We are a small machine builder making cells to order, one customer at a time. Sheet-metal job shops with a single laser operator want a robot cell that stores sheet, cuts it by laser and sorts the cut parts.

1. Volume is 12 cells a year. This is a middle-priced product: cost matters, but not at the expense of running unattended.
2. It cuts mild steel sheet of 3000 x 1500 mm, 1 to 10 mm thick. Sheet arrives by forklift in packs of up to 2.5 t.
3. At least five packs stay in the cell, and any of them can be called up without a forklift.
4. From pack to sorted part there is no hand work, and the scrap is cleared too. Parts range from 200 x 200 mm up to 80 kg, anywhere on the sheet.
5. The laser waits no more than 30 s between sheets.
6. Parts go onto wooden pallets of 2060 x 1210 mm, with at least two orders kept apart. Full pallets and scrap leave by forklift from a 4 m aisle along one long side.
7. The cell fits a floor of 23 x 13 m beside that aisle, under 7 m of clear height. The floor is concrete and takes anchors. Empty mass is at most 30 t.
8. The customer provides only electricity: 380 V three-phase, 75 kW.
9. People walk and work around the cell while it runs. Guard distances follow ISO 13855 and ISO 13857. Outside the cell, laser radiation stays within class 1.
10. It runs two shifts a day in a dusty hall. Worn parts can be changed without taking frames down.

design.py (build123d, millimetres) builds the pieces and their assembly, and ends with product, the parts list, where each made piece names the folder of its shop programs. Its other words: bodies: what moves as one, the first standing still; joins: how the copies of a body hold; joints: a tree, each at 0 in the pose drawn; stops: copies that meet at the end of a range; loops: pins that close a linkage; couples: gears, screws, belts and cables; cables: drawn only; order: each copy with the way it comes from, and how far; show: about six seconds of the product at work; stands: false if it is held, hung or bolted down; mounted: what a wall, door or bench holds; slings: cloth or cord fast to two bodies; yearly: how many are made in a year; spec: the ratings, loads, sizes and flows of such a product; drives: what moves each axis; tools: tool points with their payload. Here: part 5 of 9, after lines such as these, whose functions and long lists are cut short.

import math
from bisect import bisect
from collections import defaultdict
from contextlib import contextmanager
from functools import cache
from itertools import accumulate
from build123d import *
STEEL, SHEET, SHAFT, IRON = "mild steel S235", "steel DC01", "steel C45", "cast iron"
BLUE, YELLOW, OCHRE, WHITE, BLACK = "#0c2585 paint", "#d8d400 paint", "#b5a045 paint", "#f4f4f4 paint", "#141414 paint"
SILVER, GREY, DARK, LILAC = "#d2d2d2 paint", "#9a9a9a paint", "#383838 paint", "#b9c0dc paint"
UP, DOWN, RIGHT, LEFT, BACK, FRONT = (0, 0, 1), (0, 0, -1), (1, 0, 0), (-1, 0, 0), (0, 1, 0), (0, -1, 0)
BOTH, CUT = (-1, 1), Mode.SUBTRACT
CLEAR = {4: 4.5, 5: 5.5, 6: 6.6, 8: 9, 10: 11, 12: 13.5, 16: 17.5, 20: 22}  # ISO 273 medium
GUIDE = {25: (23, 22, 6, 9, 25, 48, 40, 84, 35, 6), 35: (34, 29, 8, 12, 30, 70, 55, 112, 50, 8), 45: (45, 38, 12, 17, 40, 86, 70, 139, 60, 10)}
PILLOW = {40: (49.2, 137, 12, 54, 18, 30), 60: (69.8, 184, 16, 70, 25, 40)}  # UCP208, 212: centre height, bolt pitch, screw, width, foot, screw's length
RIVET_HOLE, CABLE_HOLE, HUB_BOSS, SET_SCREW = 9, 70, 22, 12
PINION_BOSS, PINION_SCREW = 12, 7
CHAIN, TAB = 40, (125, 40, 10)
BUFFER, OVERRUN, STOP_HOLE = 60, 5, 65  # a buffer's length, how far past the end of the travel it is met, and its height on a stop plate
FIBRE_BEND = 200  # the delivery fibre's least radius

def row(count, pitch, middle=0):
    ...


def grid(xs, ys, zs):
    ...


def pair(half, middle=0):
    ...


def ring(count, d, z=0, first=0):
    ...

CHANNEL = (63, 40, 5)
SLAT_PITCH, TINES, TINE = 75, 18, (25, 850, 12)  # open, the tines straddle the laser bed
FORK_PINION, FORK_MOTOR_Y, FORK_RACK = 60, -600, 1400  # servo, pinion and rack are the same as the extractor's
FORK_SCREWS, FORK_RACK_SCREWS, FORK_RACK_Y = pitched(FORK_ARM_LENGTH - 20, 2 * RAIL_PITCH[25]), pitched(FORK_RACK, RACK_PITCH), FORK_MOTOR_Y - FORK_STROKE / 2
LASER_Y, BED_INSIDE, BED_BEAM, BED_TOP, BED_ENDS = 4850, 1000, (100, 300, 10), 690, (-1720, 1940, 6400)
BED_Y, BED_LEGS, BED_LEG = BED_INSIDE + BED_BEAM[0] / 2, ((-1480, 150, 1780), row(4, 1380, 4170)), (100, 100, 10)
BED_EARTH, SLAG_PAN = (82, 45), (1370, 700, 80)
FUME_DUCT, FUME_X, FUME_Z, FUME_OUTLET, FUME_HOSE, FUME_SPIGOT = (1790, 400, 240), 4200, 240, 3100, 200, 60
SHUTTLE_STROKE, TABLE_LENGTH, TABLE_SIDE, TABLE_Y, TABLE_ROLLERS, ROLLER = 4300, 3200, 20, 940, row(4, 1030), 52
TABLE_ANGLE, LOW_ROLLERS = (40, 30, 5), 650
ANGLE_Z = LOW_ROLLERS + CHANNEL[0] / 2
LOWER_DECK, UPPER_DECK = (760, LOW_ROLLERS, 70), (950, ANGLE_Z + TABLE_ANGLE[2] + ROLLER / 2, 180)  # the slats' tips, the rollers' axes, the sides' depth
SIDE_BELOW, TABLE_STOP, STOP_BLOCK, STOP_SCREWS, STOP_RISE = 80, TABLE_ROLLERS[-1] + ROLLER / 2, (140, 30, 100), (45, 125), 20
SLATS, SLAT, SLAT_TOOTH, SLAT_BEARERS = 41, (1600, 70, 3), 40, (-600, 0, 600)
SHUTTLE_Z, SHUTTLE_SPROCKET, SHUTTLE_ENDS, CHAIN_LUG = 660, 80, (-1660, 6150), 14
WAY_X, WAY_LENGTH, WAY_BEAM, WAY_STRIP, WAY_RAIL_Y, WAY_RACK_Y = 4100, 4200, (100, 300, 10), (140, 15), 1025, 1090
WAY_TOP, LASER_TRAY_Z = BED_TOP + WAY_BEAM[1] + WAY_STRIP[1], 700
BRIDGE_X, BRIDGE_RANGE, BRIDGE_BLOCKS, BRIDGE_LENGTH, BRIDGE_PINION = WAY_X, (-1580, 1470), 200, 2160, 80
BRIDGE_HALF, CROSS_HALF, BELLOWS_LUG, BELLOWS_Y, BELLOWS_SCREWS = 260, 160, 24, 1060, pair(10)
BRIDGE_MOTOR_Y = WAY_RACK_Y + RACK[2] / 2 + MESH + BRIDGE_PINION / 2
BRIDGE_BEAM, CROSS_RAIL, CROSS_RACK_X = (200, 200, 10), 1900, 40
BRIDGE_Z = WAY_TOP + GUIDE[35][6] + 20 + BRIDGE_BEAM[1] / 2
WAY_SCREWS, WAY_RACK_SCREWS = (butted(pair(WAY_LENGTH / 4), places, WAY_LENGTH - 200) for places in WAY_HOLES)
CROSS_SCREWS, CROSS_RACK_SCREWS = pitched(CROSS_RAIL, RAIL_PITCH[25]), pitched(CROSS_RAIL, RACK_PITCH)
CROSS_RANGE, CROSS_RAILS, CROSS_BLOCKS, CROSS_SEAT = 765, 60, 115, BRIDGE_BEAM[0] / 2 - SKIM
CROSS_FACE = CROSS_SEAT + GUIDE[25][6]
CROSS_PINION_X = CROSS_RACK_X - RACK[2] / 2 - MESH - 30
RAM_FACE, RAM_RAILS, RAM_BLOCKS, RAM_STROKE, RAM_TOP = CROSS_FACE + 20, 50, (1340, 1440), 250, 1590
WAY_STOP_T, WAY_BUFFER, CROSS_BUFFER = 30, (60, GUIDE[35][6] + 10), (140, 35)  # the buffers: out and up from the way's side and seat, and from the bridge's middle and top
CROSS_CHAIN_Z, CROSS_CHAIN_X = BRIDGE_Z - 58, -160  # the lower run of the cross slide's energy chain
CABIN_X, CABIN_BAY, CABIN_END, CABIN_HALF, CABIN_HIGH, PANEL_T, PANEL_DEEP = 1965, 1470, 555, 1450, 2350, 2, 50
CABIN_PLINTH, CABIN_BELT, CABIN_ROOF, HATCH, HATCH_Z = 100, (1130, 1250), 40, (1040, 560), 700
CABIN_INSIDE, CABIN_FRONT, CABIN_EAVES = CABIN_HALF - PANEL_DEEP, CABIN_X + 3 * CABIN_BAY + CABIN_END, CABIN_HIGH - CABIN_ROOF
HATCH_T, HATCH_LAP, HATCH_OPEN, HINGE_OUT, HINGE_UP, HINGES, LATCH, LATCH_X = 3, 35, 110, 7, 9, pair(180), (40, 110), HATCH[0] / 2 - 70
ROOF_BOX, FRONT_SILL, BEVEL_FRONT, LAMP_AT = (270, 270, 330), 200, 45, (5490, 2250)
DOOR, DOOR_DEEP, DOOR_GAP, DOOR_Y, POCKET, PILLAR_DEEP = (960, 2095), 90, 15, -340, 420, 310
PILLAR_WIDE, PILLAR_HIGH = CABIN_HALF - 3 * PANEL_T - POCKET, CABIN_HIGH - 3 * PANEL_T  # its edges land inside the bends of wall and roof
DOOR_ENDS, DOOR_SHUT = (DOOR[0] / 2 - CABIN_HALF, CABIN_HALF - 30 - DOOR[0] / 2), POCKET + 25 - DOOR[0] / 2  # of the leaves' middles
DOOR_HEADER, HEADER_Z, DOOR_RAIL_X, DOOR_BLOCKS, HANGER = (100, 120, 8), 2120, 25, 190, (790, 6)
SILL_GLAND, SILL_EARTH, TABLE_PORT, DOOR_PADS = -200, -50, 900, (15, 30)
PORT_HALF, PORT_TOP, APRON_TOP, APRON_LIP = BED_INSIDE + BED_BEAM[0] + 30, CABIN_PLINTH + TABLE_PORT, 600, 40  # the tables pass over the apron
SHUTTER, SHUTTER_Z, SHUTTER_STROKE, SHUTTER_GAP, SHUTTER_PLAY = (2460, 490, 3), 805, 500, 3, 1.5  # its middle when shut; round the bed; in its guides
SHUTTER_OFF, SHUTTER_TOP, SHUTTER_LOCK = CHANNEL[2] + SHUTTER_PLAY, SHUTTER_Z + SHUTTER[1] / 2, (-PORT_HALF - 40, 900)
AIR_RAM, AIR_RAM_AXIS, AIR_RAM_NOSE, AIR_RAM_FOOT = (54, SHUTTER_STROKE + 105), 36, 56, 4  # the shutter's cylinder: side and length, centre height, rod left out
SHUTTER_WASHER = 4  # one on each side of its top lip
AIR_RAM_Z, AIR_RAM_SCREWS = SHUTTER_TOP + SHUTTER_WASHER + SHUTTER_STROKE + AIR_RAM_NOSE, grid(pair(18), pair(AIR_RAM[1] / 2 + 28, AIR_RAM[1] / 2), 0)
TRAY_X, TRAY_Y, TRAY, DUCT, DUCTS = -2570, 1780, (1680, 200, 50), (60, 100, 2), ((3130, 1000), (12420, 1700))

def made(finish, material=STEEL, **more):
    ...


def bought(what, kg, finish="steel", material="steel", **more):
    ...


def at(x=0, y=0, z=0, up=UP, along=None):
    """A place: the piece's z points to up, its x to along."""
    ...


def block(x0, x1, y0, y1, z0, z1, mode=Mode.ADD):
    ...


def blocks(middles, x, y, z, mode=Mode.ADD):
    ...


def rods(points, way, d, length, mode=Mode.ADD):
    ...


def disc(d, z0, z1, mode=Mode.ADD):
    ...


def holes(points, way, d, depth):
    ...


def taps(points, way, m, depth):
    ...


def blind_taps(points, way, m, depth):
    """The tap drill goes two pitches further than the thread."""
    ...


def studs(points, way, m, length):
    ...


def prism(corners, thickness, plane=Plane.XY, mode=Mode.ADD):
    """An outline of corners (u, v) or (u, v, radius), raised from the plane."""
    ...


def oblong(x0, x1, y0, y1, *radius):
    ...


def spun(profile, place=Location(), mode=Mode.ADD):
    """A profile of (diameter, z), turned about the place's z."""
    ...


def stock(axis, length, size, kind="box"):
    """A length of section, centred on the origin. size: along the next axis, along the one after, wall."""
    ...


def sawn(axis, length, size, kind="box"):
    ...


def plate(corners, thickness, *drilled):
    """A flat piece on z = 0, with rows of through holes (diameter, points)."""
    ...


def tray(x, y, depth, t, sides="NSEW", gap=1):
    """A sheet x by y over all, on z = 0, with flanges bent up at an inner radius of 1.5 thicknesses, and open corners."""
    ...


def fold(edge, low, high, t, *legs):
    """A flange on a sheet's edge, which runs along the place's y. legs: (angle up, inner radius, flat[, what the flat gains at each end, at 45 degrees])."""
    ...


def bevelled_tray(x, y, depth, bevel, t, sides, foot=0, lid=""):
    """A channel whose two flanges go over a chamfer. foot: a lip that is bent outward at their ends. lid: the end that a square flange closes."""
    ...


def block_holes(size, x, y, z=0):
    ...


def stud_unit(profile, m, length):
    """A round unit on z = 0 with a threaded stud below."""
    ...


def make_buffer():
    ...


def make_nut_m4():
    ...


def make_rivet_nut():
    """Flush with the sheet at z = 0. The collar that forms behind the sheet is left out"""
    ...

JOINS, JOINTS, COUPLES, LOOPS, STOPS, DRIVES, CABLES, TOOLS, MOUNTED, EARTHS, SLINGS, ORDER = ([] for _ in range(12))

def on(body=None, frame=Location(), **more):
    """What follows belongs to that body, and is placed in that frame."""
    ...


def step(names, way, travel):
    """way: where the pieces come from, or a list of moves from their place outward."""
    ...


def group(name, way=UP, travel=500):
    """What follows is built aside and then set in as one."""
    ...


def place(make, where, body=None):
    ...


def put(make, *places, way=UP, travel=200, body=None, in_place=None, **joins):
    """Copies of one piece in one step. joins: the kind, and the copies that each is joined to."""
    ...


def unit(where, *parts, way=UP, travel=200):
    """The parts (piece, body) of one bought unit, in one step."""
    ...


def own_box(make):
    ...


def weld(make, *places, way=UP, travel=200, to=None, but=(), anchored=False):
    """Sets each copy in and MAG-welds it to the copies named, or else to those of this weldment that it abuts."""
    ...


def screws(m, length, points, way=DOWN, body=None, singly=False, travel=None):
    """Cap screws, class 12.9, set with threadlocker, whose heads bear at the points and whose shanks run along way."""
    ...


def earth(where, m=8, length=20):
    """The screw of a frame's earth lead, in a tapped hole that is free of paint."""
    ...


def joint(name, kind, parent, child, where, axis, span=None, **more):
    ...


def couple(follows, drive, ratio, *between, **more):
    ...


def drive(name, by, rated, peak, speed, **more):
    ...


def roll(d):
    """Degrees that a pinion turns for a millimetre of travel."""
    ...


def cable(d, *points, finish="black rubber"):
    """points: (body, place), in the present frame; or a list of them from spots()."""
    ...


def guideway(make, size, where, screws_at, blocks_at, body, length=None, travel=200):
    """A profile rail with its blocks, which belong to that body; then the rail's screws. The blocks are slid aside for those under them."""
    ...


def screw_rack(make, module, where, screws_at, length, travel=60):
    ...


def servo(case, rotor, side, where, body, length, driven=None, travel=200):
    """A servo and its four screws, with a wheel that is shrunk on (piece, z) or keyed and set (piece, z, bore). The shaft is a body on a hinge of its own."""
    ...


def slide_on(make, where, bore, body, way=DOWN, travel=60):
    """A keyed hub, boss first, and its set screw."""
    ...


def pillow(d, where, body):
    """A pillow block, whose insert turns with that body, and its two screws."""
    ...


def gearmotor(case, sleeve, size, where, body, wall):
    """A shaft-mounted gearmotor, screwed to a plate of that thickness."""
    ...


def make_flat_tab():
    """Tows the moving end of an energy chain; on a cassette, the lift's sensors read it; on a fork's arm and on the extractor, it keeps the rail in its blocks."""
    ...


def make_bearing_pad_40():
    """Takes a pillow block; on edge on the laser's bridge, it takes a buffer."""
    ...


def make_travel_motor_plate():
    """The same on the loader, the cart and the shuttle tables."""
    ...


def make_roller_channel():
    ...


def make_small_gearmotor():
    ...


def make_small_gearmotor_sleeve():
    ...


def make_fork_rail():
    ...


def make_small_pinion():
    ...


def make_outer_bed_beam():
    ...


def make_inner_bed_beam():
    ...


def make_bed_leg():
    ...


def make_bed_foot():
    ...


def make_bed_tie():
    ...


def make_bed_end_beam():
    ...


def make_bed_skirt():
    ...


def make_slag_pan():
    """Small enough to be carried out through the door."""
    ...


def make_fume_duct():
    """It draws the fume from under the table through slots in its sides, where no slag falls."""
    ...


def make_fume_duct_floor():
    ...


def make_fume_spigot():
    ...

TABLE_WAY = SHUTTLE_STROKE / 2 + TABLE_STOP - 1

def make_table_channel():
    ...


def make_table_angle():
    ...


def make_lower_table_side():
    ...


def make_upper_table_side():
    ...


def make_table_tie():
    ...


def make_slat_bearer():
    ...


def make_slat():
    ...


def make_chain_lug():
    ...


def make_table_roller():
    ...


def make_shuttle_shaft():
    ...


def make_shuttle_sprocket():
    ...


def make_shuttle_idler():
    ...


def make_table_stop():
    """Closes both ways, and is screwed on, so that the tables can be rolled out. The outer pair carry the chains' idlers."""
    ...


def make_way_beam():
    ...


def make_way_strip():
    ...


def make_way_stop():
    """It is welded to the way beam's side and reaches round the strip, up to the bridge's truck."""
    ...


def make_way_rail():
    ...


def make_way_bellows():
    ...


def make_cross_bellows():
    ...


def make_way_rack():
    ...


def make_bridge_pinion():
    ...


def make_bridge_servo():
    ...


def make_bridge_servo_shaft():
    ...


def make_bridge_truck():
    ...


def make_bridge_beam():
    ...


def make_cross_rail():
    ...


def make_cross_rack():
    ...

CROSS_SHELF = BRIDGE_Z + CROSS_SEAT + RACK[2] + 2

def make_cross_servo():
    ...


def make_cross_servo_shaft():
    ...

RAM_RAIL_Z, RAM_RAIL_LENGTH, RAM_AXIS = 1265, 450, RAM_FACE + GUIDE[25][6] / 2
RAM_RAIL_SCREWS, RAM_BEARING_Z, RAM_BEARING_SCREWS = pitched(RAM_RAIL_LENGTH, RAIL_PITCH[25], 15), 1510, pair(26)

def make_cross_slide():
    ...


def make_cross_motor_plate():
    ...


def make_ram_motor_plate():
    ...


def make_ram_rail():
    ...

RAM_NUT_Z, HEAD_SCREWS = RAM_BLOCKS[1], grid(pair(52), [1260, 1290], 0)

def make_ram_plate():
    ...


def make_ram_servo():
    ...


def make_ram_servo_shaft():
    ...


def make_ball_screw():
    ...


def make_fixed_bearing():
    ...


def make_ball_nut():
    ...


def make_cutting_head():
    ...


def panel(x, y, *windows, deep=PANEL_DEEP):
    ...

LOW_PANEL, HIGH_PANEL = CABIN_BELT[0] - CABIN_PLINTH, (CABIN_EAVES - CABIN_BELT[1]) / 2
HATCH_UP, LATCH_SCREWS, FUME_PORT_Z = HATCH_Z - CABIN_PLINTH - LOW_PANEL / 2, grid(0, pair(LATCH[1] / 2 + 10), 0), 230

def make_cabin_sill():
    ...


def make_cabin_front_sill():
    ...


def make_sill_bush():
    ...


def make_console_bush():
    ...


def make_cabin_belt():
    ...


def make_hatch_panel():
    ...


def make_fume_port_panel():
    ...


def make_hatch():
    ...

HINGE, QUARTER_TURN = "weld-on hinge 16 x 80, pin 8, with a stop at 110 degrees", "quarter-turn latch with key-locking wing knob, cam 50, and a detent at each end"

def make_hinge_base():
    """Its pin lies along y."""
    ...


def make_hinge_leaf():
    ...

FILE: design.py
@bought(QUARTER_TURN, 0.25, BLACK, "zinc alloy")
def make_latch_housing():
    """It is set into the hatch from behind, at z = 0."""
    wide, high = LATCH
    with BuildPart() as piece:
        prism(oblong(*pair(wide / 2 + 6), *pair(high / 2 + 18), 8), 1.8, Plane.XY.offset(-1.8))
        disc(50, -10, 0)
        rods(LATCH_SCREWS, DOWN, 12, 10)
        prism(oblong(*pair(wide / 2), *pair(high / 2), 10), HATCH_T + 2)
        blocks([(16, -13, -12), (-13, 16, -12)], 6, 6, 4)  # the cam's two stops
        disc(12.1, -10, HATCH_T + 2, CUT)
        taps(LATCH_SCREWS, DOWN, 4, 10)
    return piece.part


@bought(QUARTER_TURN, 0.08, BLACK)
def make_latch_cam():
    with BuildPart() as piece:
        prism(oblong(-7, 7, -35, 35, 5), 16, Plane.XY.offset(HATCH_T + 2.1))
        disc(12, -14, HATCH_T + 3)
        blocks([(0, 0, HATCH_T + 18)], 2.5, 8, 16, CUT)  # the key's slot
        disc(20, -14, -10.1)
        prism([(0, -14), (32, -14), (36, -6), (50, -6), (50, -PANEL_T), (33, -PANEL_T), (29, -10.1), (0, -10.1)], 20, Plane.XZ.offset(-10))
        chamfer(piece.edges().filter_by(Axis.X).filter_by_position(Axis.Z, -PANEL_T - 0.1, 0), 2)
    return piece.part


@bought("pull handle 40 x 110, stud M4", 0.1, "black plastic", "PA6")
def make_pull_handle():
    with BuildPart() as piece:
        prism(oblong(-20, 20, -55, 55, 10), 14)
        studs([(0, 0, 0)], DOWN, 4, 8)
    return piece.part


@made(WHITE, SHEET)
def make_wall_panel():
    return panel(CABIN_BAY, HIGH_PANEL)


@made(WHITE, SHEET)
def make_end_wall_panel():
    return panel(CABIN_END, CABIN_EAVES - CABIN_PLINTH)


@made(WHITE, SHEET)
def make_rear_panel():
    """The tables pass under it, and it carries their shutter's cylinder."""
    with BuildPart() as piece:
        tray(2 * CABIN_INSIDE, CABIN_EAVES - PORT_TOP, PANEL_DEEP, PANEL_T)
        holes([(x, y + AIR_RAM_Z - (CABIN_EAVES + PORT_TOP) / 2, 0) for x, y, _ in AIR_RAM_SCREWS], UP, RIVET_HOLE, PANEL_T)
    return piece.part


@made(WHITE, SHEET)
def make_rear_side_panel():
    return panel(CABIN_INSIDE - PORT_HALF, TABLE_PORT)


@made(WHITE, SHEET)
def make_port_apron():
    """Closes the rear wall below the tables, round the bed's beams and under the side panels"""
    bend, under, outside, corner = 2.5 * PANEL_T, BED_TOP - BED_BEAM[1], BED_INSIDE + BED_BEAM[0], 1.5 * BED_BEAM[2]
    half = [(CABIN_INSIDE, 0), (CABIN_INSIDE, CABIN_PLINTH), (PORT_HALF, CABIN_PLINTH), (PORT_HALF, APRON_TOP), (outside, APRON_TOP), (outside, under, corner), (BED_INSIDE, under, corner), (BED_INSIDE, APRON_TOP - bend)]
    with BuildPart() as piece:
        prism([*half, *[(-u, *rest) for u, *rest in half[::-1]]], PANEL_T)
        fold(Rot(0, 0, 90) * Pos(APRON_TOP - bend, 0, 0), -BED_INSIDE, BED_INSIDE, PANEL_T, (90, 1.5 * PANEL_T, APRON_LIP - bend))
    return piece.part


@made(WHITE, SHEET)
def make_port_shutter():
    """Laps the apron and the wall all round, and is notched for the bed's beams and the tables' ways and chains"""
    wide, high, t = SHUTTER
    low, over_beam, over_way = -high / 2, BED_TOP + SHUTTER_GAP - SHUTTER_Z, ANGLE_Z + TABLE_ANGLE[1] + SHUTTER_GAP - SHUTTER_Z
    chain, way, beam = TABLE_Y - TABLE_SIDE / 2, BED_INSIDE + SHUTTER_GAP, BED_INSIDE + BED_BEAM[0] + SHUTTER_GAP
    with BuildPart() as piece:
        tray(wide, high, PANEL_DEEP, t, "NEW")
        for s in BOTH:
            prism([(s * u, v) for u, v in ((chain, low), (beam, low), (beam, over_beam), (way, over_beam), (way, over_way), (chain, over_way))], t, mode=CUT)
        holes([(SHUTTER_LOCK[0], SHUTTER_LOCK[1] - SHUTTER_Z, 0)], UP, 14, t)  # for the lock's bolt
        holes([(0, high / 2, AIR_RAM_AXIS - SHUTTER_OFF)], FRONT, CLEAR[10], t)
    return piece.part


SHUTTER_DRIVE = "air cylinder 40 x 500 on feet, 6 bar, with its 24 V valve, throttles, pilot check valve and reed switches"


@bought(SHUTTER_DRIVE, 2.8, "aluminium", "aluminium")
def make_shutter_cylinder():
    """Its feet stand on z = 0, and its rod comes out toward -y."""
    side, long = AIR_RAM
    with BuildPart() as piece:
        prism(oblong(*pair(side / 2), *pair(side / 2, AIR_RAM_AXIS), 6), long, Plane.XZ.offset(-long))
        blocks(grid(0, pair(long / 2 + 20, long / 2), AIR_RAM_FOOT / 2), side, 40, AIR_RAM_FOOT)
        blocks(grid(0, pair((long + AIR_RAM_FOOT) / 2, long / 2), AIR_RAM_AXIS / 2), side, AIR_RAM_FOOT, AIR_RAM_AXIS)
        blocks([(-side / 2 - 10, long - 60, AIR_RAM_AXIS)], 20, 100, 40)  # the valve
        holes([(0, 37.4, AIR_RAM_AXIS)], BACK, 40.1, SHUTTER_STROKE + 30.2)
        holes([(0, -AIR_RAM_FOOT, AIR_RAM_AXIS)], BACK, 16.1, 50)
        holes(AIR_RAM_SCREWS, UP, CLEAR[6], AIR_RAM_FOOT)
    return piece.part


@bought(SHUTTER_DRIVE, 1, "chrome")
def make_shutter_rod():
    end = (0, -SHUTTER_STROKE - AIR_RAM_NOSE, AIR_RAM_AXIS)
    with BuildPart() as piece:
        rods([end], BACK, 16, 40 - end[1])
        rods([(0, 37.5, AIR_RAM_AXIS)], BACK, 40, 30)
        blind_taps([end], BACK, 10, 28)
    return piece.part


@made(WHITE, SHEET)
def make_roof_panel():
    return panel(CABIN_BAY, 2 * CABIN_INSIDE, deep=CABIN_ROOF)


@made(WHITE, SHEET)
def make_vent_roof_panel():
    return panel(CABIN_BAY, 2 * CABIN_INSIDE, (-110, 110, -110, 110), deep=CABIN_ROOF)


@made(WHITE, SHEET)
def make_end_roof_panel():
    return panel(CABIN_END, 2 * CABIN_INSIDE, deep=3 * CABIN_ROOF)


@made(WHITE)
def make_eaves_bar():
    return sawn("X", CABIN_FRONT - CABIN_X, (PANEL_DEEP, CABIN_ROOF, 3))


@made(WHITE)
def make_rear_cabin_post():
    return sawn("Z", CABIN_HIGH, (PANEL_DEEP, PANEL_DEEP, 3))


def roof_box(port):
    x, y, z = ROOF_BOX
    with BuildPart() as piece:
        block(-250, 250, -250, 250, 0, 3)
        prism([(-y / 2, 0), (y / 2, 0), (y / 2, z, 70), (-y / 2, z, 70)], x, Plane.YZ.offset(-x / 2))
        block(-110, 110, -110, 110, 0, z - 40, CUT)
        if port:
            rods([(x / 2, 0, z / 2)], RIGHT, 210, 40)
            holes([(0, 0, z / 2)], RIGHT, 190, x)
    return piece.part


@bought("roof elbow with a 200 mm port and a back-draught flap, on a flange 500 x 500", 9, WHITE)
def make_fume_elbow():
    return roof_box(True)


@bought("roof air inlet hood with filter, on a flange 500 x 500", 9, WHITE)
def make_inlet_hood():
    return roof_box(False)


CONSOLE_SCREWS, CONSOLE_UP = grid(pair(300), pair(480), 0), 360
WINDOW, WINDOW_UP, GRIP, GRIP_AT = (760, 440), 350, (60, 1200), (210, 60)
WINDOW_SCREWS, GRIP_SCREWS = grid(pair(WINDOW[0] / 2 - 20), pair(WINDOW[1] / 2 - 45), 0), grid(0, pair(GRIP[1] / 2 + 22), 0)
DOOR_HANDLE = (100 - DOOR[0] / 2, -350)


def door_leaf():
    bevelled_tray(*DOOR, DOOR_DEEP, BEVEL_FRONT, PANEL_T, "EW", lid="N")


@made(SILVER, SHEET)
def make_end_door():
    with BuildPart() as piece:
        door_leaf()
        blocks([(*GRIP_AT, 0)], *GRIP, 2 * PANEL_T, CUT)
        holes([(GRIP_AT[0], GRIP_AT[1] + y, 0) for _, y, _ in GRIP_SCREWS], UP, RIVET_HOLE, PANEL_T)
    return piece.part


@bought("recessed grip 76 x 1280, closed at the back", 1.2, "#c4c4c4 paint", "aluminium")
def make_door_grip():
    wide, long = GRIP
    with BuildPart() as piece:
        prism(oblong(*pair(wide / 2 + 8), *pair(long / 2 + 40), 30), 3, Plane.XY.offset(-3))
        blocks([(0, 0, 15)], wide - 4, long - 4, 30)
        prism(oblong(*pair(wide / 2 - 4), *pair(long / 2 - 4), 20), 31, Plane.XY.offset(-3), CUT)
        holes(GRIP_SCREWS, DOWN, 7.5, 3)
    return piece.part

@bought("signal lamp 150, three colours, 24 V, on a weld-on wall bracket 390 x 300", 5, WHITE)
def make_signal_lamp():
    with BuildPart() as piece:
        prism([(-195, 0), (195, 0), (195, 300, 50), (-195, 300, 50)], 40, Plane.XY.offset(-40))
        prism([(-192, 3), (192, 3), (192, 297, 47), (-192, 297, 47)], 37, Plane.XY.offset(-40), CUT)
        spun([(0, 0), (170, 0), (170, 15), (150, 15), (140, 50), (90, 65), (0, 68)], Pos(40, 120))
    return piece.part


@made(SILVER, SHEET)
def make_console_pillar():
    """Its top and its far side reach back to the cabin; the door's leaves pass behind its near side."""
    with BuildPart() as piece:
        bevelled_tray(PILLAR_WIDE, PILLAR_HIGH, PILLAR_DEEP, BEVEL_FRONT + 10, PANEL_T, "EW", lid="N")
        block(PILLAR_WIDE / 2 - PANEL_T, PILLAR_WIDE, -CABIN_HIGH, CABIN_HIGH, DOOR_DEEP, PILLAR_DEEP, CUT)
        holes([(x, y + CONSOLE_UP, 0) for x, y, _ in CONSOLE_SCREWS], UP, 7.5, PANEL_T)
        holes([(0, 0, 0)], UP, 40, PANEL_T)
    return piece.part


@bought("CNC console: 27 inch touch screen, keyboard shelf, stop button", 24, "#c4c4c4 paint")
def make_console():
    with BuildPart() as piece:
        prism(oblong(-330, 330, -620, 620, 15), 25)
        block(-250, 250, -120, 560, 25, 45)
        block(-210, 210, -80, 520, 38, 45, CUT)
        block(-250, 250, -260, -170, 25, 60)
        block(-260, 260, -420, -370, 25, 260)
        rods([(200, -215, 60)], UP, 40, 25)
        taps(CONSOLE_SCREWS, UP, 6, 14)
    return piece.part


DOOR_RAIL_Y, HANGER_OFF = sum(DOOR_ENDS) / 2, GUIDE[25][6] + HANGER[1] / 2


@made(SILVER)
def make_door_header():
    """The end door's rail lies under it and the window door's on it, each with its lock beside it."""
    high, _, wall = DOOR_HEADER
    with BuildPart() as piece:
        stock("Y", 2 * CABIN_INSIDE, DOOR_HEADER)
        for s, shut in zip(BOTH, (DOOR_ENDS[0], DOOR_SHUT)):
            taps(grid(s * DOOR_RAIL_X, [DOOR_RAIL_Y + y for y in FORK_SCREWS], s * high / 2), (0, 0, -s), 6, wall)
            taps([(-s * DOOR_RAIL_X, shut, s * high / 2)], (0, 0, -s), 8, wall)
    return piece.part


@made(SILVER)
def make_door_hanger():
    """The lock's bolt goes into one of its two large holes."""
    reach = DOOR_HEADER[1] / 2 + DOOR_RAIL_X + 5 + DOOR_DEEP - PANEL_T
    return plate(oblong(-70, reach, *pair(HANGER[0] / 2), 5), HANGER[1], (CLEAR[6], [p for y in pair(DOOR_BLOCKS) for p in block_holes(25, 0, y)]), (14, grid(pair(2 * DOOR_RAIL_X), 0, 0)))


@made(SILVER, SHEET)
def make_door():
    with BuildPart() as piece:
        door_leaf()
        prism(oblong(*pair(WINDOW[0] / 2 - 40), *pair(WINDOW[1] / 2 - 30, WINDOW_UP), 30), PANEL_T, mode=CUT)
        holes([(*DOOR_HANDLE, 0), *[(x, y + WINDOW_UP, 0) for x, y, _ in WINDOW_SCREWS]], UP, CLEAR[4], PANEL_T)
    return piece.part


@bought("laser safety window 760 x 440 x 6, 1070 nm", 2.4, "#c8d0c8 plastic", "acrylic")
def make_door_window():
    return plate(oblong(*pair(WINDOW[0] / 2), *pair(WINDOW[1] / 2), 40), 6, (5.4, WINDOW_SCREWS))


@made(SILVER)
def make_door_stop():
    return plate(oblong(-25, 25, 0, HANGER_OFF + 15, 5), 12, (8, [(0, HANGER_OFF)]))


@bought("rubber buffer 30 x 15, stud M8", 0.03, "black rubber", "rubber")
def make_door_buffer():
    return stud_unit([(30, 0), (30, DOOR_PADS[0])], 8, 12)


@bought("guard lock 40 x 30 with a solenoid bolt, 1000 N, 24 V, two safety outputs, stud M8", 0.25)
def make_door_lock():
    return stud_unit([(40, 0), (40, DOOR_PADS[1])], 8, 12)


def table_stops(x, way):
    """The pair of stops whose faces lie at x and look along way."""
    long, thick, _ = STOP_BLOCK
    for s in BOTH:
        put(make_table_stop, at(x - way * long / 2, s * (BED_INSIDE - thick / 2), SHUTTLE_Z + STOP_RISE, UP, (-way, 0, 0)), way=(-way, 0, 0))
        screws(10, 55, grid([x - way * u for u in STOP_SCREWS], s * (BED_INSIDE - thick), SHUTTLE_Z), (0, s, 0))


def cover_way(make, where, base, carriage, lug=0):
    """A bellows, with two screws into each of the two bodies."""
    box, ys = own_box(make), [lug + y for y in BELLOWS_SCREWS]
    with on(base, where):
        SLINGS.append([put(make, Location(), travel=100), base, carriage])
        screws(6, 12, grid(-BELLOWS_LUG / 2, ys, round(box.max.Z)), body=carriage)
        screws(6, 12, grid(round(box.max.X) - BELLOWS_LUG / 2, ys, round(box.min.Z) + 3))


def pull_handle(x, y, thickness):
    """On a sheet that lies below z = 0."""
    put(make_pull_handle, (x, y, 0))
    put(make_nut_m4, at(x, y, -thickness, DOWN), way=DOWN, travel=20)


def hatch(name, frame_panel, after):
    """On a wall that lies below z = 0."""
    latch, pivot = name + " latch", -HATCH[0] / 2 - HINGE_OUT
    with group(name, [(-16, 0, 0), (0, 0, 100)]):
        with on(name):
            leaf = put(make_hatch, Location())
            lock = unit(Pos(LATCH_X, 0, 0), (make_latch_housing, None), (make_latch_cam, latch), way=DOWN)
            screws(4, 12, [(LATCH_X, y, HATCH_T) for _, y, _ in LATCH_SCREWS])
        for y in HINGES:
            hinge = unit(Pos(pivot, y, HINGE_UP), (make_hinge_base, None), (make_hinge_leaf, name))
            JOINS.extend([part, other, "weld"] for part, other in zip(hinge, (frame_panel, leaf)))
    joint(name, "hinge", "frame", name, (pivot, 0, HINGE_UP), FRONT, (0, HATCH_OPEN), after={latch: 90, **after}, holds_by="hand")
    joint(latch, "hinge", name, latch, (LATCH_X, 0, 0), UP, (0, 90), holds_by=lock)
    STOPS.extend([{"joint": name, "at": 0, "between": [leaf, frame_panel]}, {"joint": name, "at": HATCH_OPEN, "between": hinge}, *[{"joint": latch, "at": end, "between": lock} for end in (0, 90)]])


def sliding_door(s, body, leaf, y):
    """s: -1 for the rear leaf, which hangs under the header; 1 for the front leaf, whose hanger reaches over the rear one."""
    rail_x, seat = CABIN_FRONT - DOOR_HEADER[1] / 2 + s * DOOR_RAIL_X, HEADER_Z + s * DOOR_HEADER[0] / 2
    face, top = CABIN_FRONT + 5 + DOOR_DEEP + (DOOR_GAP + DOOR_DEEP) * (s > 0), HEADER_Z + DOOR_HEADER[0] / 2 + GUIDE[25][6] - 10 * (s < 0)
    pads, span = [], [end - y for end in DOOR_ENDS]
    guideway(make_fork_rail, 25, at(rail_x, DOOR_RAIL_Y, seat, (0, 0, s), BACK), FORK_SCREWS, pair(DOOR_BLOCKS, y - DOOR_RAIL_Y), body, 20)
    for e, end in zip(BOTH, DOOR_ENDS):
        with on(frame=at(rail_x, end + e * (HANGER[0] / 2 + DOOR_PADS[0]), seat, (0, e, 0), (-s * e, 0, 0))):
            weld(make_door_stop, Location(), way=BACK)
            pads.append(put(make_door_buffer, at(0, HANGER_OFF, 0, DOWN), way=DOWN, travel=30))
    with on(body):
        with group(body, [(0, 0, s), (500, 0, 0)]):
            with on(frame=at(face, y, top - DOOR[1] / 2, LEFT, FRONT)):
                door = put(leaf, Location())
                if s > 0:
                    put(make_door_window, at(0, WINDOW_UP, 0, DOWN), way=DOWN)
                    screws(4, 12, [(u, v + WINDOW_UP, -6) for u, v, _ in WINDOW_SCREWS], UP)
                    put(make_nut_m4, *[(u, v + WINDOW_UP, PANEL_T) for u, v, _ in WINDOW_SCREWS], travel=20)
                    with on(frame=at(*DOOR_HANDLE, 0, DOWN)):
                        pull_handle(0, 0, PANEL_T)
                else:
                    with on(frame=Pos(*GRIP_AT, 0)):
                        put(make_rivet_nut, *[at(*p, DOWN) for p in GRIP_SCREWS], way=DOWN, crimp=door)
                        put(make_door_grip, Location(), way=DOWN)
                        screws(6, 16, [(u, v, -3) for u, v, _ in GRIP_SCREWS], UP)
            hanger = weld(make_door_hanger, (rail_x, y, seat + s * HANGER_OFF - HANGER[1] / 2), way=LEFT, to=door)
        screws(6, 16, [p for v in pair(DOOR_BLOCKS, y) for p in block_holes(25, rail_x, v, seat + s * (GUIDE[25][6] + HANGER[1]))], (0, 0, -s))
    joint(body, "slide", "frame", body, (rail_x, 0, seat), BACK, span)
    STOPS.extend({"joint": body, "at": end, "between": [hanger, pad]} for end, pad in zip(span, pads))


def port_shutter(rear_panel):
    """On the rear wall, which lies below z = 0; y is the height. It is shut and locked while the beam is on."""
    back, long, under = SHUTTER[0] / 2 + SHUTTER_OFF, own_box(make_roller_channel).size.Y, SHUTTER_TOP - SHUTTER[2]
    guides = weld(make_roller_channel, *[at(s * back, v, CHANNEL[0] / 2, UP, (-s, 0, 0)) for s in BOTH for v in pair(long / 2, PORT_TOP)])
    with on(frame=at(SHUTTER_LOCK[0] - HANGER_OFF, SHUTTER_LOCK[1], CHANNEL[0] - CHANNEL[2], DOWN, BACK)), group("shutter lock", BACK, 100):
        weld(make_door_stop, Location(), to=guides[0])
        put(make_door_lock, (0, HANGER_OFF, own_box(make_door_stop).size.Z), travel=30)
    put(make_port_shutter, (0, SHUTTER_Z, SHUTTER_OFF), way=BACK, travel=2 * long, body="shutter")
    put(make_pin_washer, at(0, SHUTTER_TOP, AIR_RAM_AXIS, BACK), way=BACK, travel=20, body="shutter")
    with on(frame=Pos(0, AIR_RAM_Z, 0)):
        put(make_rivet_nut, *AIR_RAM_SCREWS, crimp=rear_panel)
        cylinder = unit(Location(), (make_shutter_cylinder, None), (make_shutter_rod, "shutter"))
        screws(6, 16, [(x, y, AIR_RAM_FOOT) for x, y, _ in AIR_RAM_SCREWS])
    put(make_pin_washer, at(0, under, AIR_RAM_AXIS, FRONT), way=FRONT, travel=20, body="shutter")
    screws(10, 35, [(0, under - SHUTTER_WASHER, AIR_RAM_AXIS)], BACK, "shutter")
    joint("shutter", "slide", "frame", "shutter", (0, AIR_RAM_Z, AIR_RAM_AXIS), BACK, (0, SHUTTER_STROKE))
    drive("shutter", cylinder, 570, 630, 400, brake=False)

def lay_laser():
    sides, beam_z, end_x = pair(BED_Y), BED_TOP - BED_BEAM[1] / 2, SHUTTLE_ENDS[1] + PILLOW[40][0] + 15
    with on(frame=Pos(0, LASER_Y, 0)):
        with group("laser bed"):
            legs, ways_x = [x for xs in BED_LEGS for x in xs], pair(TABLE_WAY / 2, SHUTTLE_STROKE / 2)
            weld(make_bed_foot, *grid(legs, sides, 0), anchored=True)
            weld(make_bed_leg, *grid(legs, sides, (BED_TOP - BED_BEAM[1] + 20) / 2))
            ties = weld(make_bed_tie, *grid(legs, 0, 200))[len(BED_LEGS[0]):]
            outer_beams = weld(make_outer_bed_beam, *grid(sum(BED_ENDS[:2]) / 2, sides, beam_z))
            beams = weld(make_inner_bed_beam, *grid(sum(BED_ENDS[1:]) / 2, sides, beam_z))
            for a, b, *under in zip(BED_LEGS[1], BED_LEGS[1][1:], ties, ties[1:]):
                put(make_slag_pan, *grid((a + b) / 2, pair((FUME_DUCT[1] + SLAG_PAN[1]) / 2 + 5), FUME_Z), rests=under)
            floor = weld(make_fume_duct_floor, (FUME_X, 0, FUME_Z))
            weld(make_fume_duct, *[at(x, 0, FUME_Z + FUME_DUCT[2], DOWN) for x in pair(FUME_DUCT[0] / 2, FUME_X)], to=floor)
            weld(make_fume_spigot, (FUME_OUTLET, 0, FUME_Z - FUME_SPIGOT / 2), way=DOWN, to=floor)
            for s in BOTH:
                weld(make_bed_skirt, at(sum(BED_ENDS[:2]) / 2, s * (BED_Y + 50), 0, (0, s, 0), (-s, 0, 0)), way=(0, s, 0))
                channels = weld(make_table_channel, *[at(x, s * BED_INSIDE, LOW_ROLLERS, UP, (0, -s, 0)) for x in ways_x], way=(0, -s, 0))
                for x, channel in zip(ways_x, channels):
                    weld(make_table_angle, at(x, s * BED_INSIDE, ANGLE_Z, UP, (-s, 0, 0)), to=channel)
            weld(make_way_beam, *grid(WAY_X, sides, BED_TOP + WAY_BEAM[1] / 2), but=[make_table_angle])
            weld(make_way_strip, *[at(x, s * BED_Y, WAY_TOP - WAY_STRIP[1] / 2, UP, (s, 0, 0)) for s in BOTH for x in pair(WAY_LENGTH / 4, WAY_X)])
            weld(make_floor_tray, *grid(pair(TRAY[0] / 2, WAY_X + 400), BED_Y + (WAY_BEAM[0] + TRAY[1]) / 2, LASER_TRAY_Z), way=BACK)
            for e, end in zip(BOTH, BRIDGE_RANGE):
                x, y = BRIDGE_X + end + e * (BRIDGE_HALF + OVERRUN + BUFFER), BED_Y + WAY_BEAM[0] / 2
                for s in BOTH:
                    weld(make_way_stop, at(x + (e - s) * WAY_STOP_T / 2, s * y, WAY_TOP, (s, 0, 0), (0, s, 0)), way=(0, s, 0))
                    put(make_buffer, at(x, s * (y + WAY_BUFFER[0]), WAY_TOP + WAY_BUFFER[1], (-e, 0, 0)), way=(-e, 0, 0))
            weld(make_port_apron, at(CABIN_X - PANEL_DEEP + 2.5 * PANEL_T, 0, 0, RIGHT), way=DOWN, travel=APRON_TOP, to=outer_beams)
        earth(Pos(BED_LEGS[1][-1] + BED_EARTH[0], BED_EARTH[1] - BED_Y, 20))
        table_stops(SHUTTLE_STROKE + TABLE_STOP, -1)
        with group("shuttle drive", RIGHT):
            JOINS.extend([end, beam, "weld"] for end in [weld(make_bed_end_beam, (end_x + 50, 0, SHUTTLE_Z))] for beam in beams)
            weld(make_bearing_pad_40, *[at(end_x, y, SHUTTLE_Z, LEFT, UP) for y in pair(860)], way=LEFT)
            weld(make_travel_motor_plate, at(SHUTTLE_ENDS[1], -12, SHUTTLE_Z, BACK, RIGHT), way=LEFT)
            where = at(SHUTTLE_ENDS[1], 0, SHUTTLE_Z, BACK, RIGHT)
            seats = [pillow(40, at(SHUTTLE_ENDS[1], y, SHUTTLE_Z, BACK, DOWN), "shuttle shaft") for y in pair(860)]
            motor = gearmotor(make_small_gearmotor, make_small_gearmotor_sleeve, 120, where, "shuttle shaft", 12)
            put(make_shuttle_shaft, where, way=FRONT, travel=2100, body="shuttle shaft", press=[*seats, motor[1]])
            for s in BOTH:
                slide_on(make_shuttle_sprocket, at(SHUTTLE_ENDS[1], s * (TABLE_Y + 10), SHUTTLE_Z, (0, -s, 0), RIGHT), 40, "shuttle shaft")
        pitch_r = SHUTTLE_SPROCKET / 2
        for body, side, (top, rollers, deep), x, s in (("upper table", make_upper_table_side, UPPER_DECK, SHUTTLE_STROKE, 1), ("lower table", make_lower_table_side, LOWER_DECK, 0, -1)):
            with on(body, Pos(x, 0, 0)):
                with group(body, [(-x - 3400, 0, 0)]):
                    weld(side, *[at(0, e * TABLE_Y, top - SIDE_BELOW - deep / 2, UP, (e, 0, 0)) for e in BOTH])
                    weld(make_table_tie, *grid(row(5, (TABLE_LENGTH - 80) / 4), 0, top - 125))
                    bearers = weld(make_slat_bearer, *[at(0, y + 2, top - 105, FRONT) for y in SLAT_BEARERS])
                    for e in BOTH:
                        weld(make_chain_lug, *[at(e * TABLE_LENGTH / 2, y + 3, SHUTTLE_Z + s * pitch_r, FRONT, (e, 0, 0)) for y in pair(TABLE_Y)], way=(e, 0, 0))
                        put(make_table_roller, *[at(u, e * (TABLE_Y + TABLE_SIDE / 2), rollers, (0, e, 0)) for u in TABLE_ROLLERS], way=(0, e, 0))
                    put(make_slat, *[at(u - SLAT[2] / 2, 0, top - SLAT[1], RIGHT) for u in row(SLATS, SLAT_PITCH)], rests=bearers[::2])
                joint(body, "slide", "frame", body, (0, 0, rollers), RIGHT, sorted((0, -s * SHUTTLE_STROKE)), **{"lifts_off": True} if s > 0 else {"after": {"shutter": SHUTTER_STROKE}})
        table_stops(-TABLE_STOP, 1)
        for s in BOTH:  # one roller chain 08B-1 a side, with a turnbuckle, draws both tables; drawn round and listed as cable
            put(make_shuttle_idler, at(SHUTTLE_ENDS[0], s * (BED_INSIDE - STOP_BLOCK[1]), SHUTTLE_Z, (0, -s, 0)), way=(0, -s, 0))
            y, lug = s * TABLE_Y, TABLE_LENGTH / 2 + CHAIN_LUG
            idle, driven = ([(x + e * pitch_r * math.sin(a), y, SHUTTLE_Z + pitch_r * math.cos(a)) for a in map(math.radians, range(0, 181, 45))] for e, x in zip(BOTH, SHUTTLE_ENDS))
            cable(11, ("upper table", (SHUTTLE_STROKE - lug, y, SHUTTLE_Z + pitch_r)), ("frame", *idle), ("lower table", (-lug, y, SHUTTLE_Z - pitch_r)), finish="blackened steel")
            cable(11, ("upper table", (SHUTTLE_STROKE + lug, y, SHUTTLE_Z + pitch_r)), ("frame", *driven[:2]), ("shuttle shaft", driven[2]), finish="blackened steel")
            cable(11, ("lower table", (lug, y, SHUTTLE_Z - pitch_r)), ("frame", *driven[:2:-1]), ("shuttle shaft", driven[2]), finish="blackened steel")
        couple("shuttle shaft", "lower table", -roll(SHUTTLE_SPROCKET), cable=True)
        couple("upper table", "shuttle shaft", 1 / roll(SHUTTLE_SPROCKET), cable=True)
        drive("lower table", motor, 6000, 12000, 330)

        racks, truck_z = [], WAY_TOP + GUIDE[35][6]
        for s in BOTH:
            guideway(make_way_rail, 35, Pos(WAY_X, s * WAY_RAIL_Y, WAY_TOP), WAY_SCREWS, pair(BRIDGE_BLOCKS, BRIDGE_X - WAY_X), "laser bridge")
            racks.append(screw_rack(make_way_rack, 2, at(WAY_X, s * WAY_RACK_Y, WAY_TOP, UP, (-s, 0, 0)), WAY_RACK_SCREWS, 25))
        with on("laser bridge", Pos(BRIDGE_X, 0, 0)):
            stop_y, stop_z = CROSS_RANGE + CROSS_HALF + OVERRUN + BUFFER, BRIDGE_Z + BRIDGE_BEAM[1] / 2 + CROSS_BUFFER[1]
            with group("laser bridge"):
                weld(make_bridge_truck, *[at(0, s * WAY_RAIL_Y, truck_z, UP, (s, 0, 0)) for s in BOTH])
                weld(make_bridge_beam, (0, 0, BRIDGE_Z))
                weld(make_bearing_pad_40, *[at(CROSS_BUFFER[0] - PILLOW[40][1] / 2, s * stop_y, stop_z, (0, s, 0), RIGHT) for s in BOTH])
                weld(make_flat_tab, at(-150, BED_Y + 190, truck_z + 20 + TAB[2] / 2, UP, BACK))
                weld(make_floor_tray, at(-(BRIDGE_BEAM[0] + TRAY[1]) / 2, -100, BRIDGE_Z - 80, UP, BACK))
            screws(8, 35, [p for x in pair(BRIDGE_BLOCKS) for y in pair(WAY_RAIL_Y) for p in block_holes(35, x, y, truck_z + 20)])
            joint("laser X", "slide", "frame", "laser bridge", (0, 0, truck_z), RIGHT, BRIDGE_RANGE)
            for s, side, teeth in zip(BOTH, ("near", "far"), racks):
                body = side + " bridge pinion"
                *motor, pinion = servo(make_bridge_servo, make_bridge_servo_shaft, 110, at(0, s * BRIDGE_MOTOR_Y, truck_z + 20, DOWN, (s, 0, 0)) * Rot(0, 0, 90), body, 30, (make_bridge_pinion, GUIDE[35][6] - 3 - PINION_BOSS, 25))
                couple(body, "laser X", s * roll(BRIDGE_PINION), pinion, teeth, unit=True)
            drive("laser X", motor, 1750, 5200, 2000)  # the figures are those of both servos, and by names one of them
            for z in pair(CROSS_RAILS, BRIDGE_Z):
                guideway(make_cross_rail, 25, at(CROSS_SEAT, 0, z, RIGHT), CROSS_SCREWS, pair(CROSS_BLOCKS), "cross slide", 20)
            teeth = screw_rack(make_cross_rack, 2, at(CROSS_RACK_X, 0, BRIDGE_Z + CROSS_SEAT, UP, FRONT), CROSS_RACK_SCREWS, 25)
            for s in BOTH:
                put(make_buffer, at(CROSS_BUFFER[0], s * stop_y, stop_z, (0, -s, 0)), way=(0, -s, 0))
            with on("cross slide"):
                with group("cross slide", RIGHT):
                    weld(make_cross_slide, at(CROSS_FACE, 0, 0, RIGHT))
                    weld(make_cross_motor_plate, (CROSS_PINION_X, 0, CROSS_SHELF), way=LEFT)
                    weld(make_flat_tab, (CROSS_PINION_X - 55 - TAB[0] / 2, 0, CROSS_SHELF + TAB[2] / 2), way=LEFT)
                    for y, z in ((0, CROSS_SHELF + TAB[2] + TAB[0] / 2), (TAB[2], CROSS_CHAIN_Z + 2 * FIBRE_BEND - (CHAIN + TAB[0]) / 2)):  # lapped, up to the energy chain's upper run
                        weld(make_flat_tab, at(CROSS_CHAIN_X, y, z, BACK, UP))
                    weld(make_ram_motor_plate, (RAM_AXIS, 0, RAM_TOP))
                screws(6, 30, [(RAM_FACE, u, v) for y in pair(CROSS_BLOCKS) for z in pair(CROSS_RAILS, BRIDGE_Z) for u, v, _ in block_holes(25, y, z)], LEFT)
                *motor, pinion = servo(make_cross_servo, make_cross_servo_shaft, 80, at(CROSS_PINION_X, 0, CROSS_SHELF + 12, DOWN), "cross pinion", 20, (make_small_pinion, 16 - PINION_BOSS, 22))
                joint("laser Y", "slide", "laser bridge", "cross slide", (CROSS_FACE, 0, BRIDGE_Z), BACK, pair(CROSS_RANGE))
                couple("cross pinion", "laser Y", -roll(FORK_PINION), pinion, teeth, unit=True)
                drive("laser Y", motor, 460, 1380, 2000)
                for y in pair(RAM_RAILS):
                    guideway(make_ram_rail, 25, at(RAM_FACE, y, RAM_RAIL_Z, RIGHT, UP), RAM_RAIL_SCREWS, [z - RAM_RAIL_Z for z in RAM_BLOCKS], "laser ram", 30)
                spindle = place(make_ball_screw, at(RAM_AXIS, 0, RAM_TOP - 4, DOWN), "ball screw")
                nut = place(make_ball_nut, (RAM_AXIS, 0, RAM_NUT_Z), "laser ram")
                step([spindle, nut, place(make_fixed_bearing, (RAM_AXIS, 0, RAM_BEARING_Z))], RIGHT, 200)
                screws(6, 30, grid(RAM_AXIS - 5, RAM_BEARING_SCREWS, RAM_BEARING_Z), LEFT)
                motor = servo(make_ram_servo, make_ram_servo_shaft, 60, at(RAM_AXIS, 0, RAM_TOP + 15, DOWN), "ball screw", 20)
                JOINS.append([spindle, motor[1], "press"])
                face = RAM_FACE + GUIDE[25][6]
                with on("laser ram"):
                    put(make_ram_plate, at(face, 0, 0, RIGHT), way=RIGHT)
                    screws(6, 20, [(face + 12, u, v) for y in pair(RAM_RAILS) for z in RAM_BLOCKS for u, v, _ in block_holes(25, y, z)], LEFT)
                    screws(5, 20, grid(face + 12, pair(15), pair(14, RAM_NUT_Z)), LEFT)
                    put(make_cutting_head, (face + 12, 0, 0), way=RIGHT)
                    screws(6, 20, [(face + 22, y, z) for y, z, _ in HEAD_SCREWS], LEFT)
                joint("laser Z", "slide", "cross slide", "laser ram", (face, 0, RAM_BLOCKS[0]), UP, (-RAM_STROKE, 0))
                couple("ball screw", "laser Z", 36, spindle, nut, unit=True)
                drive("laser Z", motor, 730, 2100, 500)
        for s in BOTH:
            for e in BOTH:
                cover_way(make_way_bellows, at(BRIDGE_X + s * BRIDGE_HALF, e * WAY_RAIL_Y, WAY_TOP, UP, (s, 0, 0)), "frame", "laser bridge", s * e * (BELLOWS_Y - WAY_RAIL_Y))
            cover_way(make_cross_bellows, at(BRIDGE_X + CROSS_SEAT, s * CROSS_HALF, BRIDGE_Z, RIGHT, (0, s, 0)), "laser bridge", "cross slide")

        bays, wall_y = row(3, CABIN_BAY, CABIN_X + 1.5 * CABIN_BAY), CABIN_HALF - PANEL_DEEP / 2
        end_x, front_z = CABIN_FRONT - CABIN_END / 2, (CABIN_EAVES + CABIN_PLINTH) / 2
        with group("cabin", UP, 2400):
            weld(make_cabin_sill, *grid((CABIN_X + CABIN_FRONT) / 2, pair(wall_y), CABIN_PLINTH / 2), anchored=True)
            weld(make_rear_cabin_post, *grid(CABIN_X - PANEL_DEEP / 2, pair(wall_y), CABIN_HIGH / 2), anchored=True)
            sill = weld(make_cabin_front_sill, (CABIN_FRONT + FRONT_SILL / 2, 0, CABIN_PLINTH / 2), anchored=True)
            with on(frame=at(CABIN_FRONT + FRONT_SILL, 0, CABIN_PLINTH / 2, RIGHT)):
                put(make_sill_bush, (SILL_GLAND, 0, 0), press=sill)
                put(make_rivet_nut, (SILL_EARTH, 0, 0), crimp=sill)
                earth(Pos(SILL_EARTH, 0, 0), 6, 12)
            for s in BOTH:
                def wall(x, z):
                    return at(x, s * CABIN_HALF, z, (0, -s, 0), (s, 0, 0))

                if s > 0:  # the gantry's prop and the fence stand before this bay, so it has no hatch
                    port = weld(make_fume_port_panel, wall(bays[0], CABIN_PLINTH + LOW_PANEL / 2))
                    for e in BOTH:
                        weld(make_fume_spigot, at(FUME_OUTLET, CABIN_HALF + (e * (FUME_SPIGOT + PANEL_T) - PANEL_T) / 2, FUME_PORT_Z, BACK), way=(0, e, 0), travel=100, to=port)
                openings = weld(make_hatch_panel, *[wall(x, CABIN_PLINTH + LOW_PANEL / 2) for x in bays[s > 0:]])
                weld(make_cabin_belt, (bays[1], s * wall_y, sum(CABIN_BELT) / 2))
                weld(make_wall_panel, *[wall(x, z) for z in pair(HIGH_PANEL / 2, CABIN_BELT[1] + HIGH_PANEL) for x in bays])
                weld(make_end_wall_panel, wall(end_x, front_z))
                for n, (x, opening) in enumerate(zip(bays[s > 0:], openings), 1):
                    with on(frame=at(x, s * CABIN_HALF, HATCH_Z, (0, s, 0), (-s, 0, 0))):
                        hatch(f"{'far' if s > 0 else 'near'} hatch {n}", opening, {"track": -2000} if x == bays[0] else {})  # the arm stands before the first
                half = CABIN_INSIDE - PORT_HALF
                weld(make_rear_side_panel, at(CABIN_X - PANEL_DEEP, s * (CABIN_INSIDE - half / 2), CABIN_PLINTH + TABLE_PORT / 2, RIGHT), way=LEFT, but=[make_hatch_panel])
            rear_panel = weld(make_rear_panel, at(CABIN_X - PANEL_DEEP, 0, front_z + TABLE_PORT / 2, RIGHT), way=LEFT)
            weld(make_eaves_bar, *grid((CABIN_X + CABIN_FRONT) / 2, pair(wall_y), CABIN_HIGH - CABIN_ROOF / 2))
            weld(make_door_header, (CABIN_FRONT - DOOR_HEADER[1] / 2, 0, HEADER_Z))
            for s, shut in zip(BOTH, (DOOR_ENDS[0], DOOR_SHUT)):
                put(make_door_lock, at(CABIN_FRONT - DOOR_HEADER[1] / 2 - s * DOOR_RAIL_X, shut, HEADER_Z + s * DOOR_HEADER[0] / 2, (0, 0, s)), way=(0, 0, s), travel=30)
            sliding_door(-1, "end door", make_end_door, DOOR_ENDS[0])
            sliding_door(1, "door", make_door, DOOR_Y)
            face = CABIN_FRONT + PILLAR_DEEP
            with on(frame=at(face, POCKET + PILLAR_WIDE / 2, PILLAR_HIGH / 2, LEFT, FRONT)):
                pillar = weld(make_console_pillar, Location(), way=DOWN, but=[make_door_header, make_eaves_bar, make_cabin_sill])
                put(make_console_bush, (0, 0, PANEL_T), press=pillar, travel=30)
            with on(frame=at(face, POCKET + PILLAR_WIDE / 2, PILLAR_HIGH / 2 + CONSOLE_UP, RIGHT)):
                put(make_console, Location())
                screws(6, 12, [(x, y, -PANEL_T) for x, y, _ in CONSOLE_SCREWS], UP)
            weld(make_roof_panel, at(bays[0], 0, CABIN_HIGH, DOWN))
            vents = weld(make_vent_roof_panel, *[at(x, 0, CABIN_HIGH, DOWN) for x in bays[1:]])
            weld(make_end_roof_panel, at(end_x, 0, CABIN_HIGH, DOWN))
            for hood, x, roof in zip((make_fume_elbow, make_inlet_hood), bays[1:], vents):
                weld(hood, (x, 0, CABIN_HIGH), to=roof)
            weld(make_signal_lamp, (LAMP_AT[0], CABIN_HALF, LAMP_AT[1]), way=BACK, but=[make_eaves_bar])
            with on(frame=at(CABIN_X - PANEL_DEEP, 0, 0, LEFT, FRONT)):
                port_shutter(rear_panel)


# ---------------------------------------------------------------- arm: lofted bodies and machining
def bolts(pattern, z=0):
    circle, count, _ = pattern
    return ring(count, circle, z, 180 / count)


def link_section(x, y0, y1, z0, z1, n, mid, slope):
    """The outline across x. n: 2 an ellipse, 6 nearly square. Both halves lean in from mid by the draft."""
    y, half, edges = (y0 + y1) / 2, (y1 - y0) / 2, []
    for high in (z1 - mid, z0 - mid):
        lean, turns = min(slope * abs(high), 0.6 * half), [k * math.pi / 400 for k in range(401)]
        rise = [abs(math.sin(t)) ** (2 / n) if 0 < k < 400 else 0 for k, t in enumerate(turns)]
        fine = [Vector(x, y + (half - lean * r) * math.copysign(abs(math.cos(t)) ** (2 / n), math.cos(t)), mid + high * r) for t, r in zip(turns, rise)]
        run = [0, *accumulate((b - a).length for a, b in zip(fine, fine[1:]))]
        marks = [(bisect(run, s := run[-1] * k / 12) - 1, s) for k in range(1, 12)]
        points = [fine[0], *(fine[i] + (fine[i + 1] - fine[i]) * ((s - run[i]) / (run[i + 1] - run[i])) for i, s in marks), fine[-1]]
        ways = [Vector(0, -lean, way * high).normalized() * (run[-1] / 12) for way in (1, -1)]
        edges.append(Edge.make_spline(points, ways, parameters=list(range(13)), scale=False))
    return Wire(edges)


def barrel_end(last, depth):
    x, y0, y1, z0, z1, n, mid = last
    y, rows = (y0 + y1) / 2, []
    for f in (0.12, 0.2, 0.3, 0.4, 0.5, 0.6, 0.7, 0.8, 0.87, 0.93, 0.97, 0.99, 1):
        thin = 1 - (1 - f) ** 4 * 1.3
        rows.append((x + depth * (1 - math.sqrt(1 - f * f)), y + (y0 - y) * f, y + (y1 - y) * f, mid + (z0 - mid) * thin, mid + (z1 - mid) * thin, n, mid))
    return rows


def evened(rows):
    """Rows at even steps, on curves through the given ones that never overshoot them."""
    steps = [math.hypot(b[0] - a[0], max(abs(v - u) for u, v in zip(a[1:5], b[1:5]))) for a, b in zip(rows, rows[1:])]
    rates = [[(v - u) / h for u, v in zip(a, b)] for a, b, h in zip(rows, rows[1:], steps)]
    slopes = [rates[0], *([2 * p * q / (p + q) if p * q > 0 else 0 for p, q in zip(a, b)] for a, b in zip(rates, rates[1:])), rates[-1]]
    out, count = [], min(max(round(sum(steps) / 15), 20), 40)
    for i in range(count):
        s, k = i * sum(steps) / (count - 1), 0
        while k < len(steps) - 1 and s > steps[k]:
            s, k = s - steps[k], k + 1
        t, h = s / steps[k], steps[k]
        out.append([(1 + 2 * t) * (1 - t) ** 2 * a + t * (1 - t) ** 2 * h * p + t * t * (3 - 2 * t) * b + t * t * (t - 1) * h * q for a, b, p, q in zip(rows[k], rows[k + 1], slopes[k], slopes[k + 1])])
    return out


def link(rows, round_start=False, plane=Plane.XY, draft=2):
    """A smooth solid through the rows, whose end is a joint's barrel."""
    radius = [(r[2] - r[1]) / 2 for r in (rows[0], rows[-1])]
    rows = evened([*(barrel_end(rows[0], radius[0]) if round_start else rows[:1]), *rows[1:-1], *barrel_end(rows[-1], -radius[1])[::-1]])
    near = [(rows[max(k - 1, 0)], rows[min(k + 1, len(rows) - 1)]) for k in range(len(rows))]
    steep = [min(math.hypot(1, max(abs(b[1] - a[1]), abs(b[2] - a[2])) / (b[0] - a[0])), 4) for a, b in near]
    return Solid.make_loft([plane * link_section(*r, math.tan(math.radians(draft)) * s) for r, s in zip(rows, steep)])


def boss(where, d, low, high, draft=2):
    """A round boss along the place's z, d across at its longer end, with draft from the parting at z = 0."""
    lean = 2 * math.tan(math.radians(draft))
    widest = d + lean * max(-low, high)
    spun([(0, low), *([(widest + lean * low, low)] if low else []), (widest, 0), *([(widest - lean * high, high)] if high else []), (0, high)], where)


def drafted(corners, plane, low, high, draft=2):
    with BuildSketch(plane) as sketch:
        with BuildLine():
            Polyline(*[c[:2] for c in corners], close=True)
        make_face()
        for u, v, radius in corners:
            fillet(sketch.vertices().sort_by_distance((u, v, 0))[0], radius)
    for amount in filter(None, (low, high)):
        extrude(sketch.sketch, abs(amount), dir=plane.z_dir * amount, taper=draft)


def ridged(point, way, pull=BACK):
    """Leaves the stock on a face that lies along the pull as a low roof, for draft."""
    for s in BOTH:
        split(bisect_by=Plane(point, z_dir=-Vector(way) - Vector(pull) * s * math.tan(math.radians(1.5))))
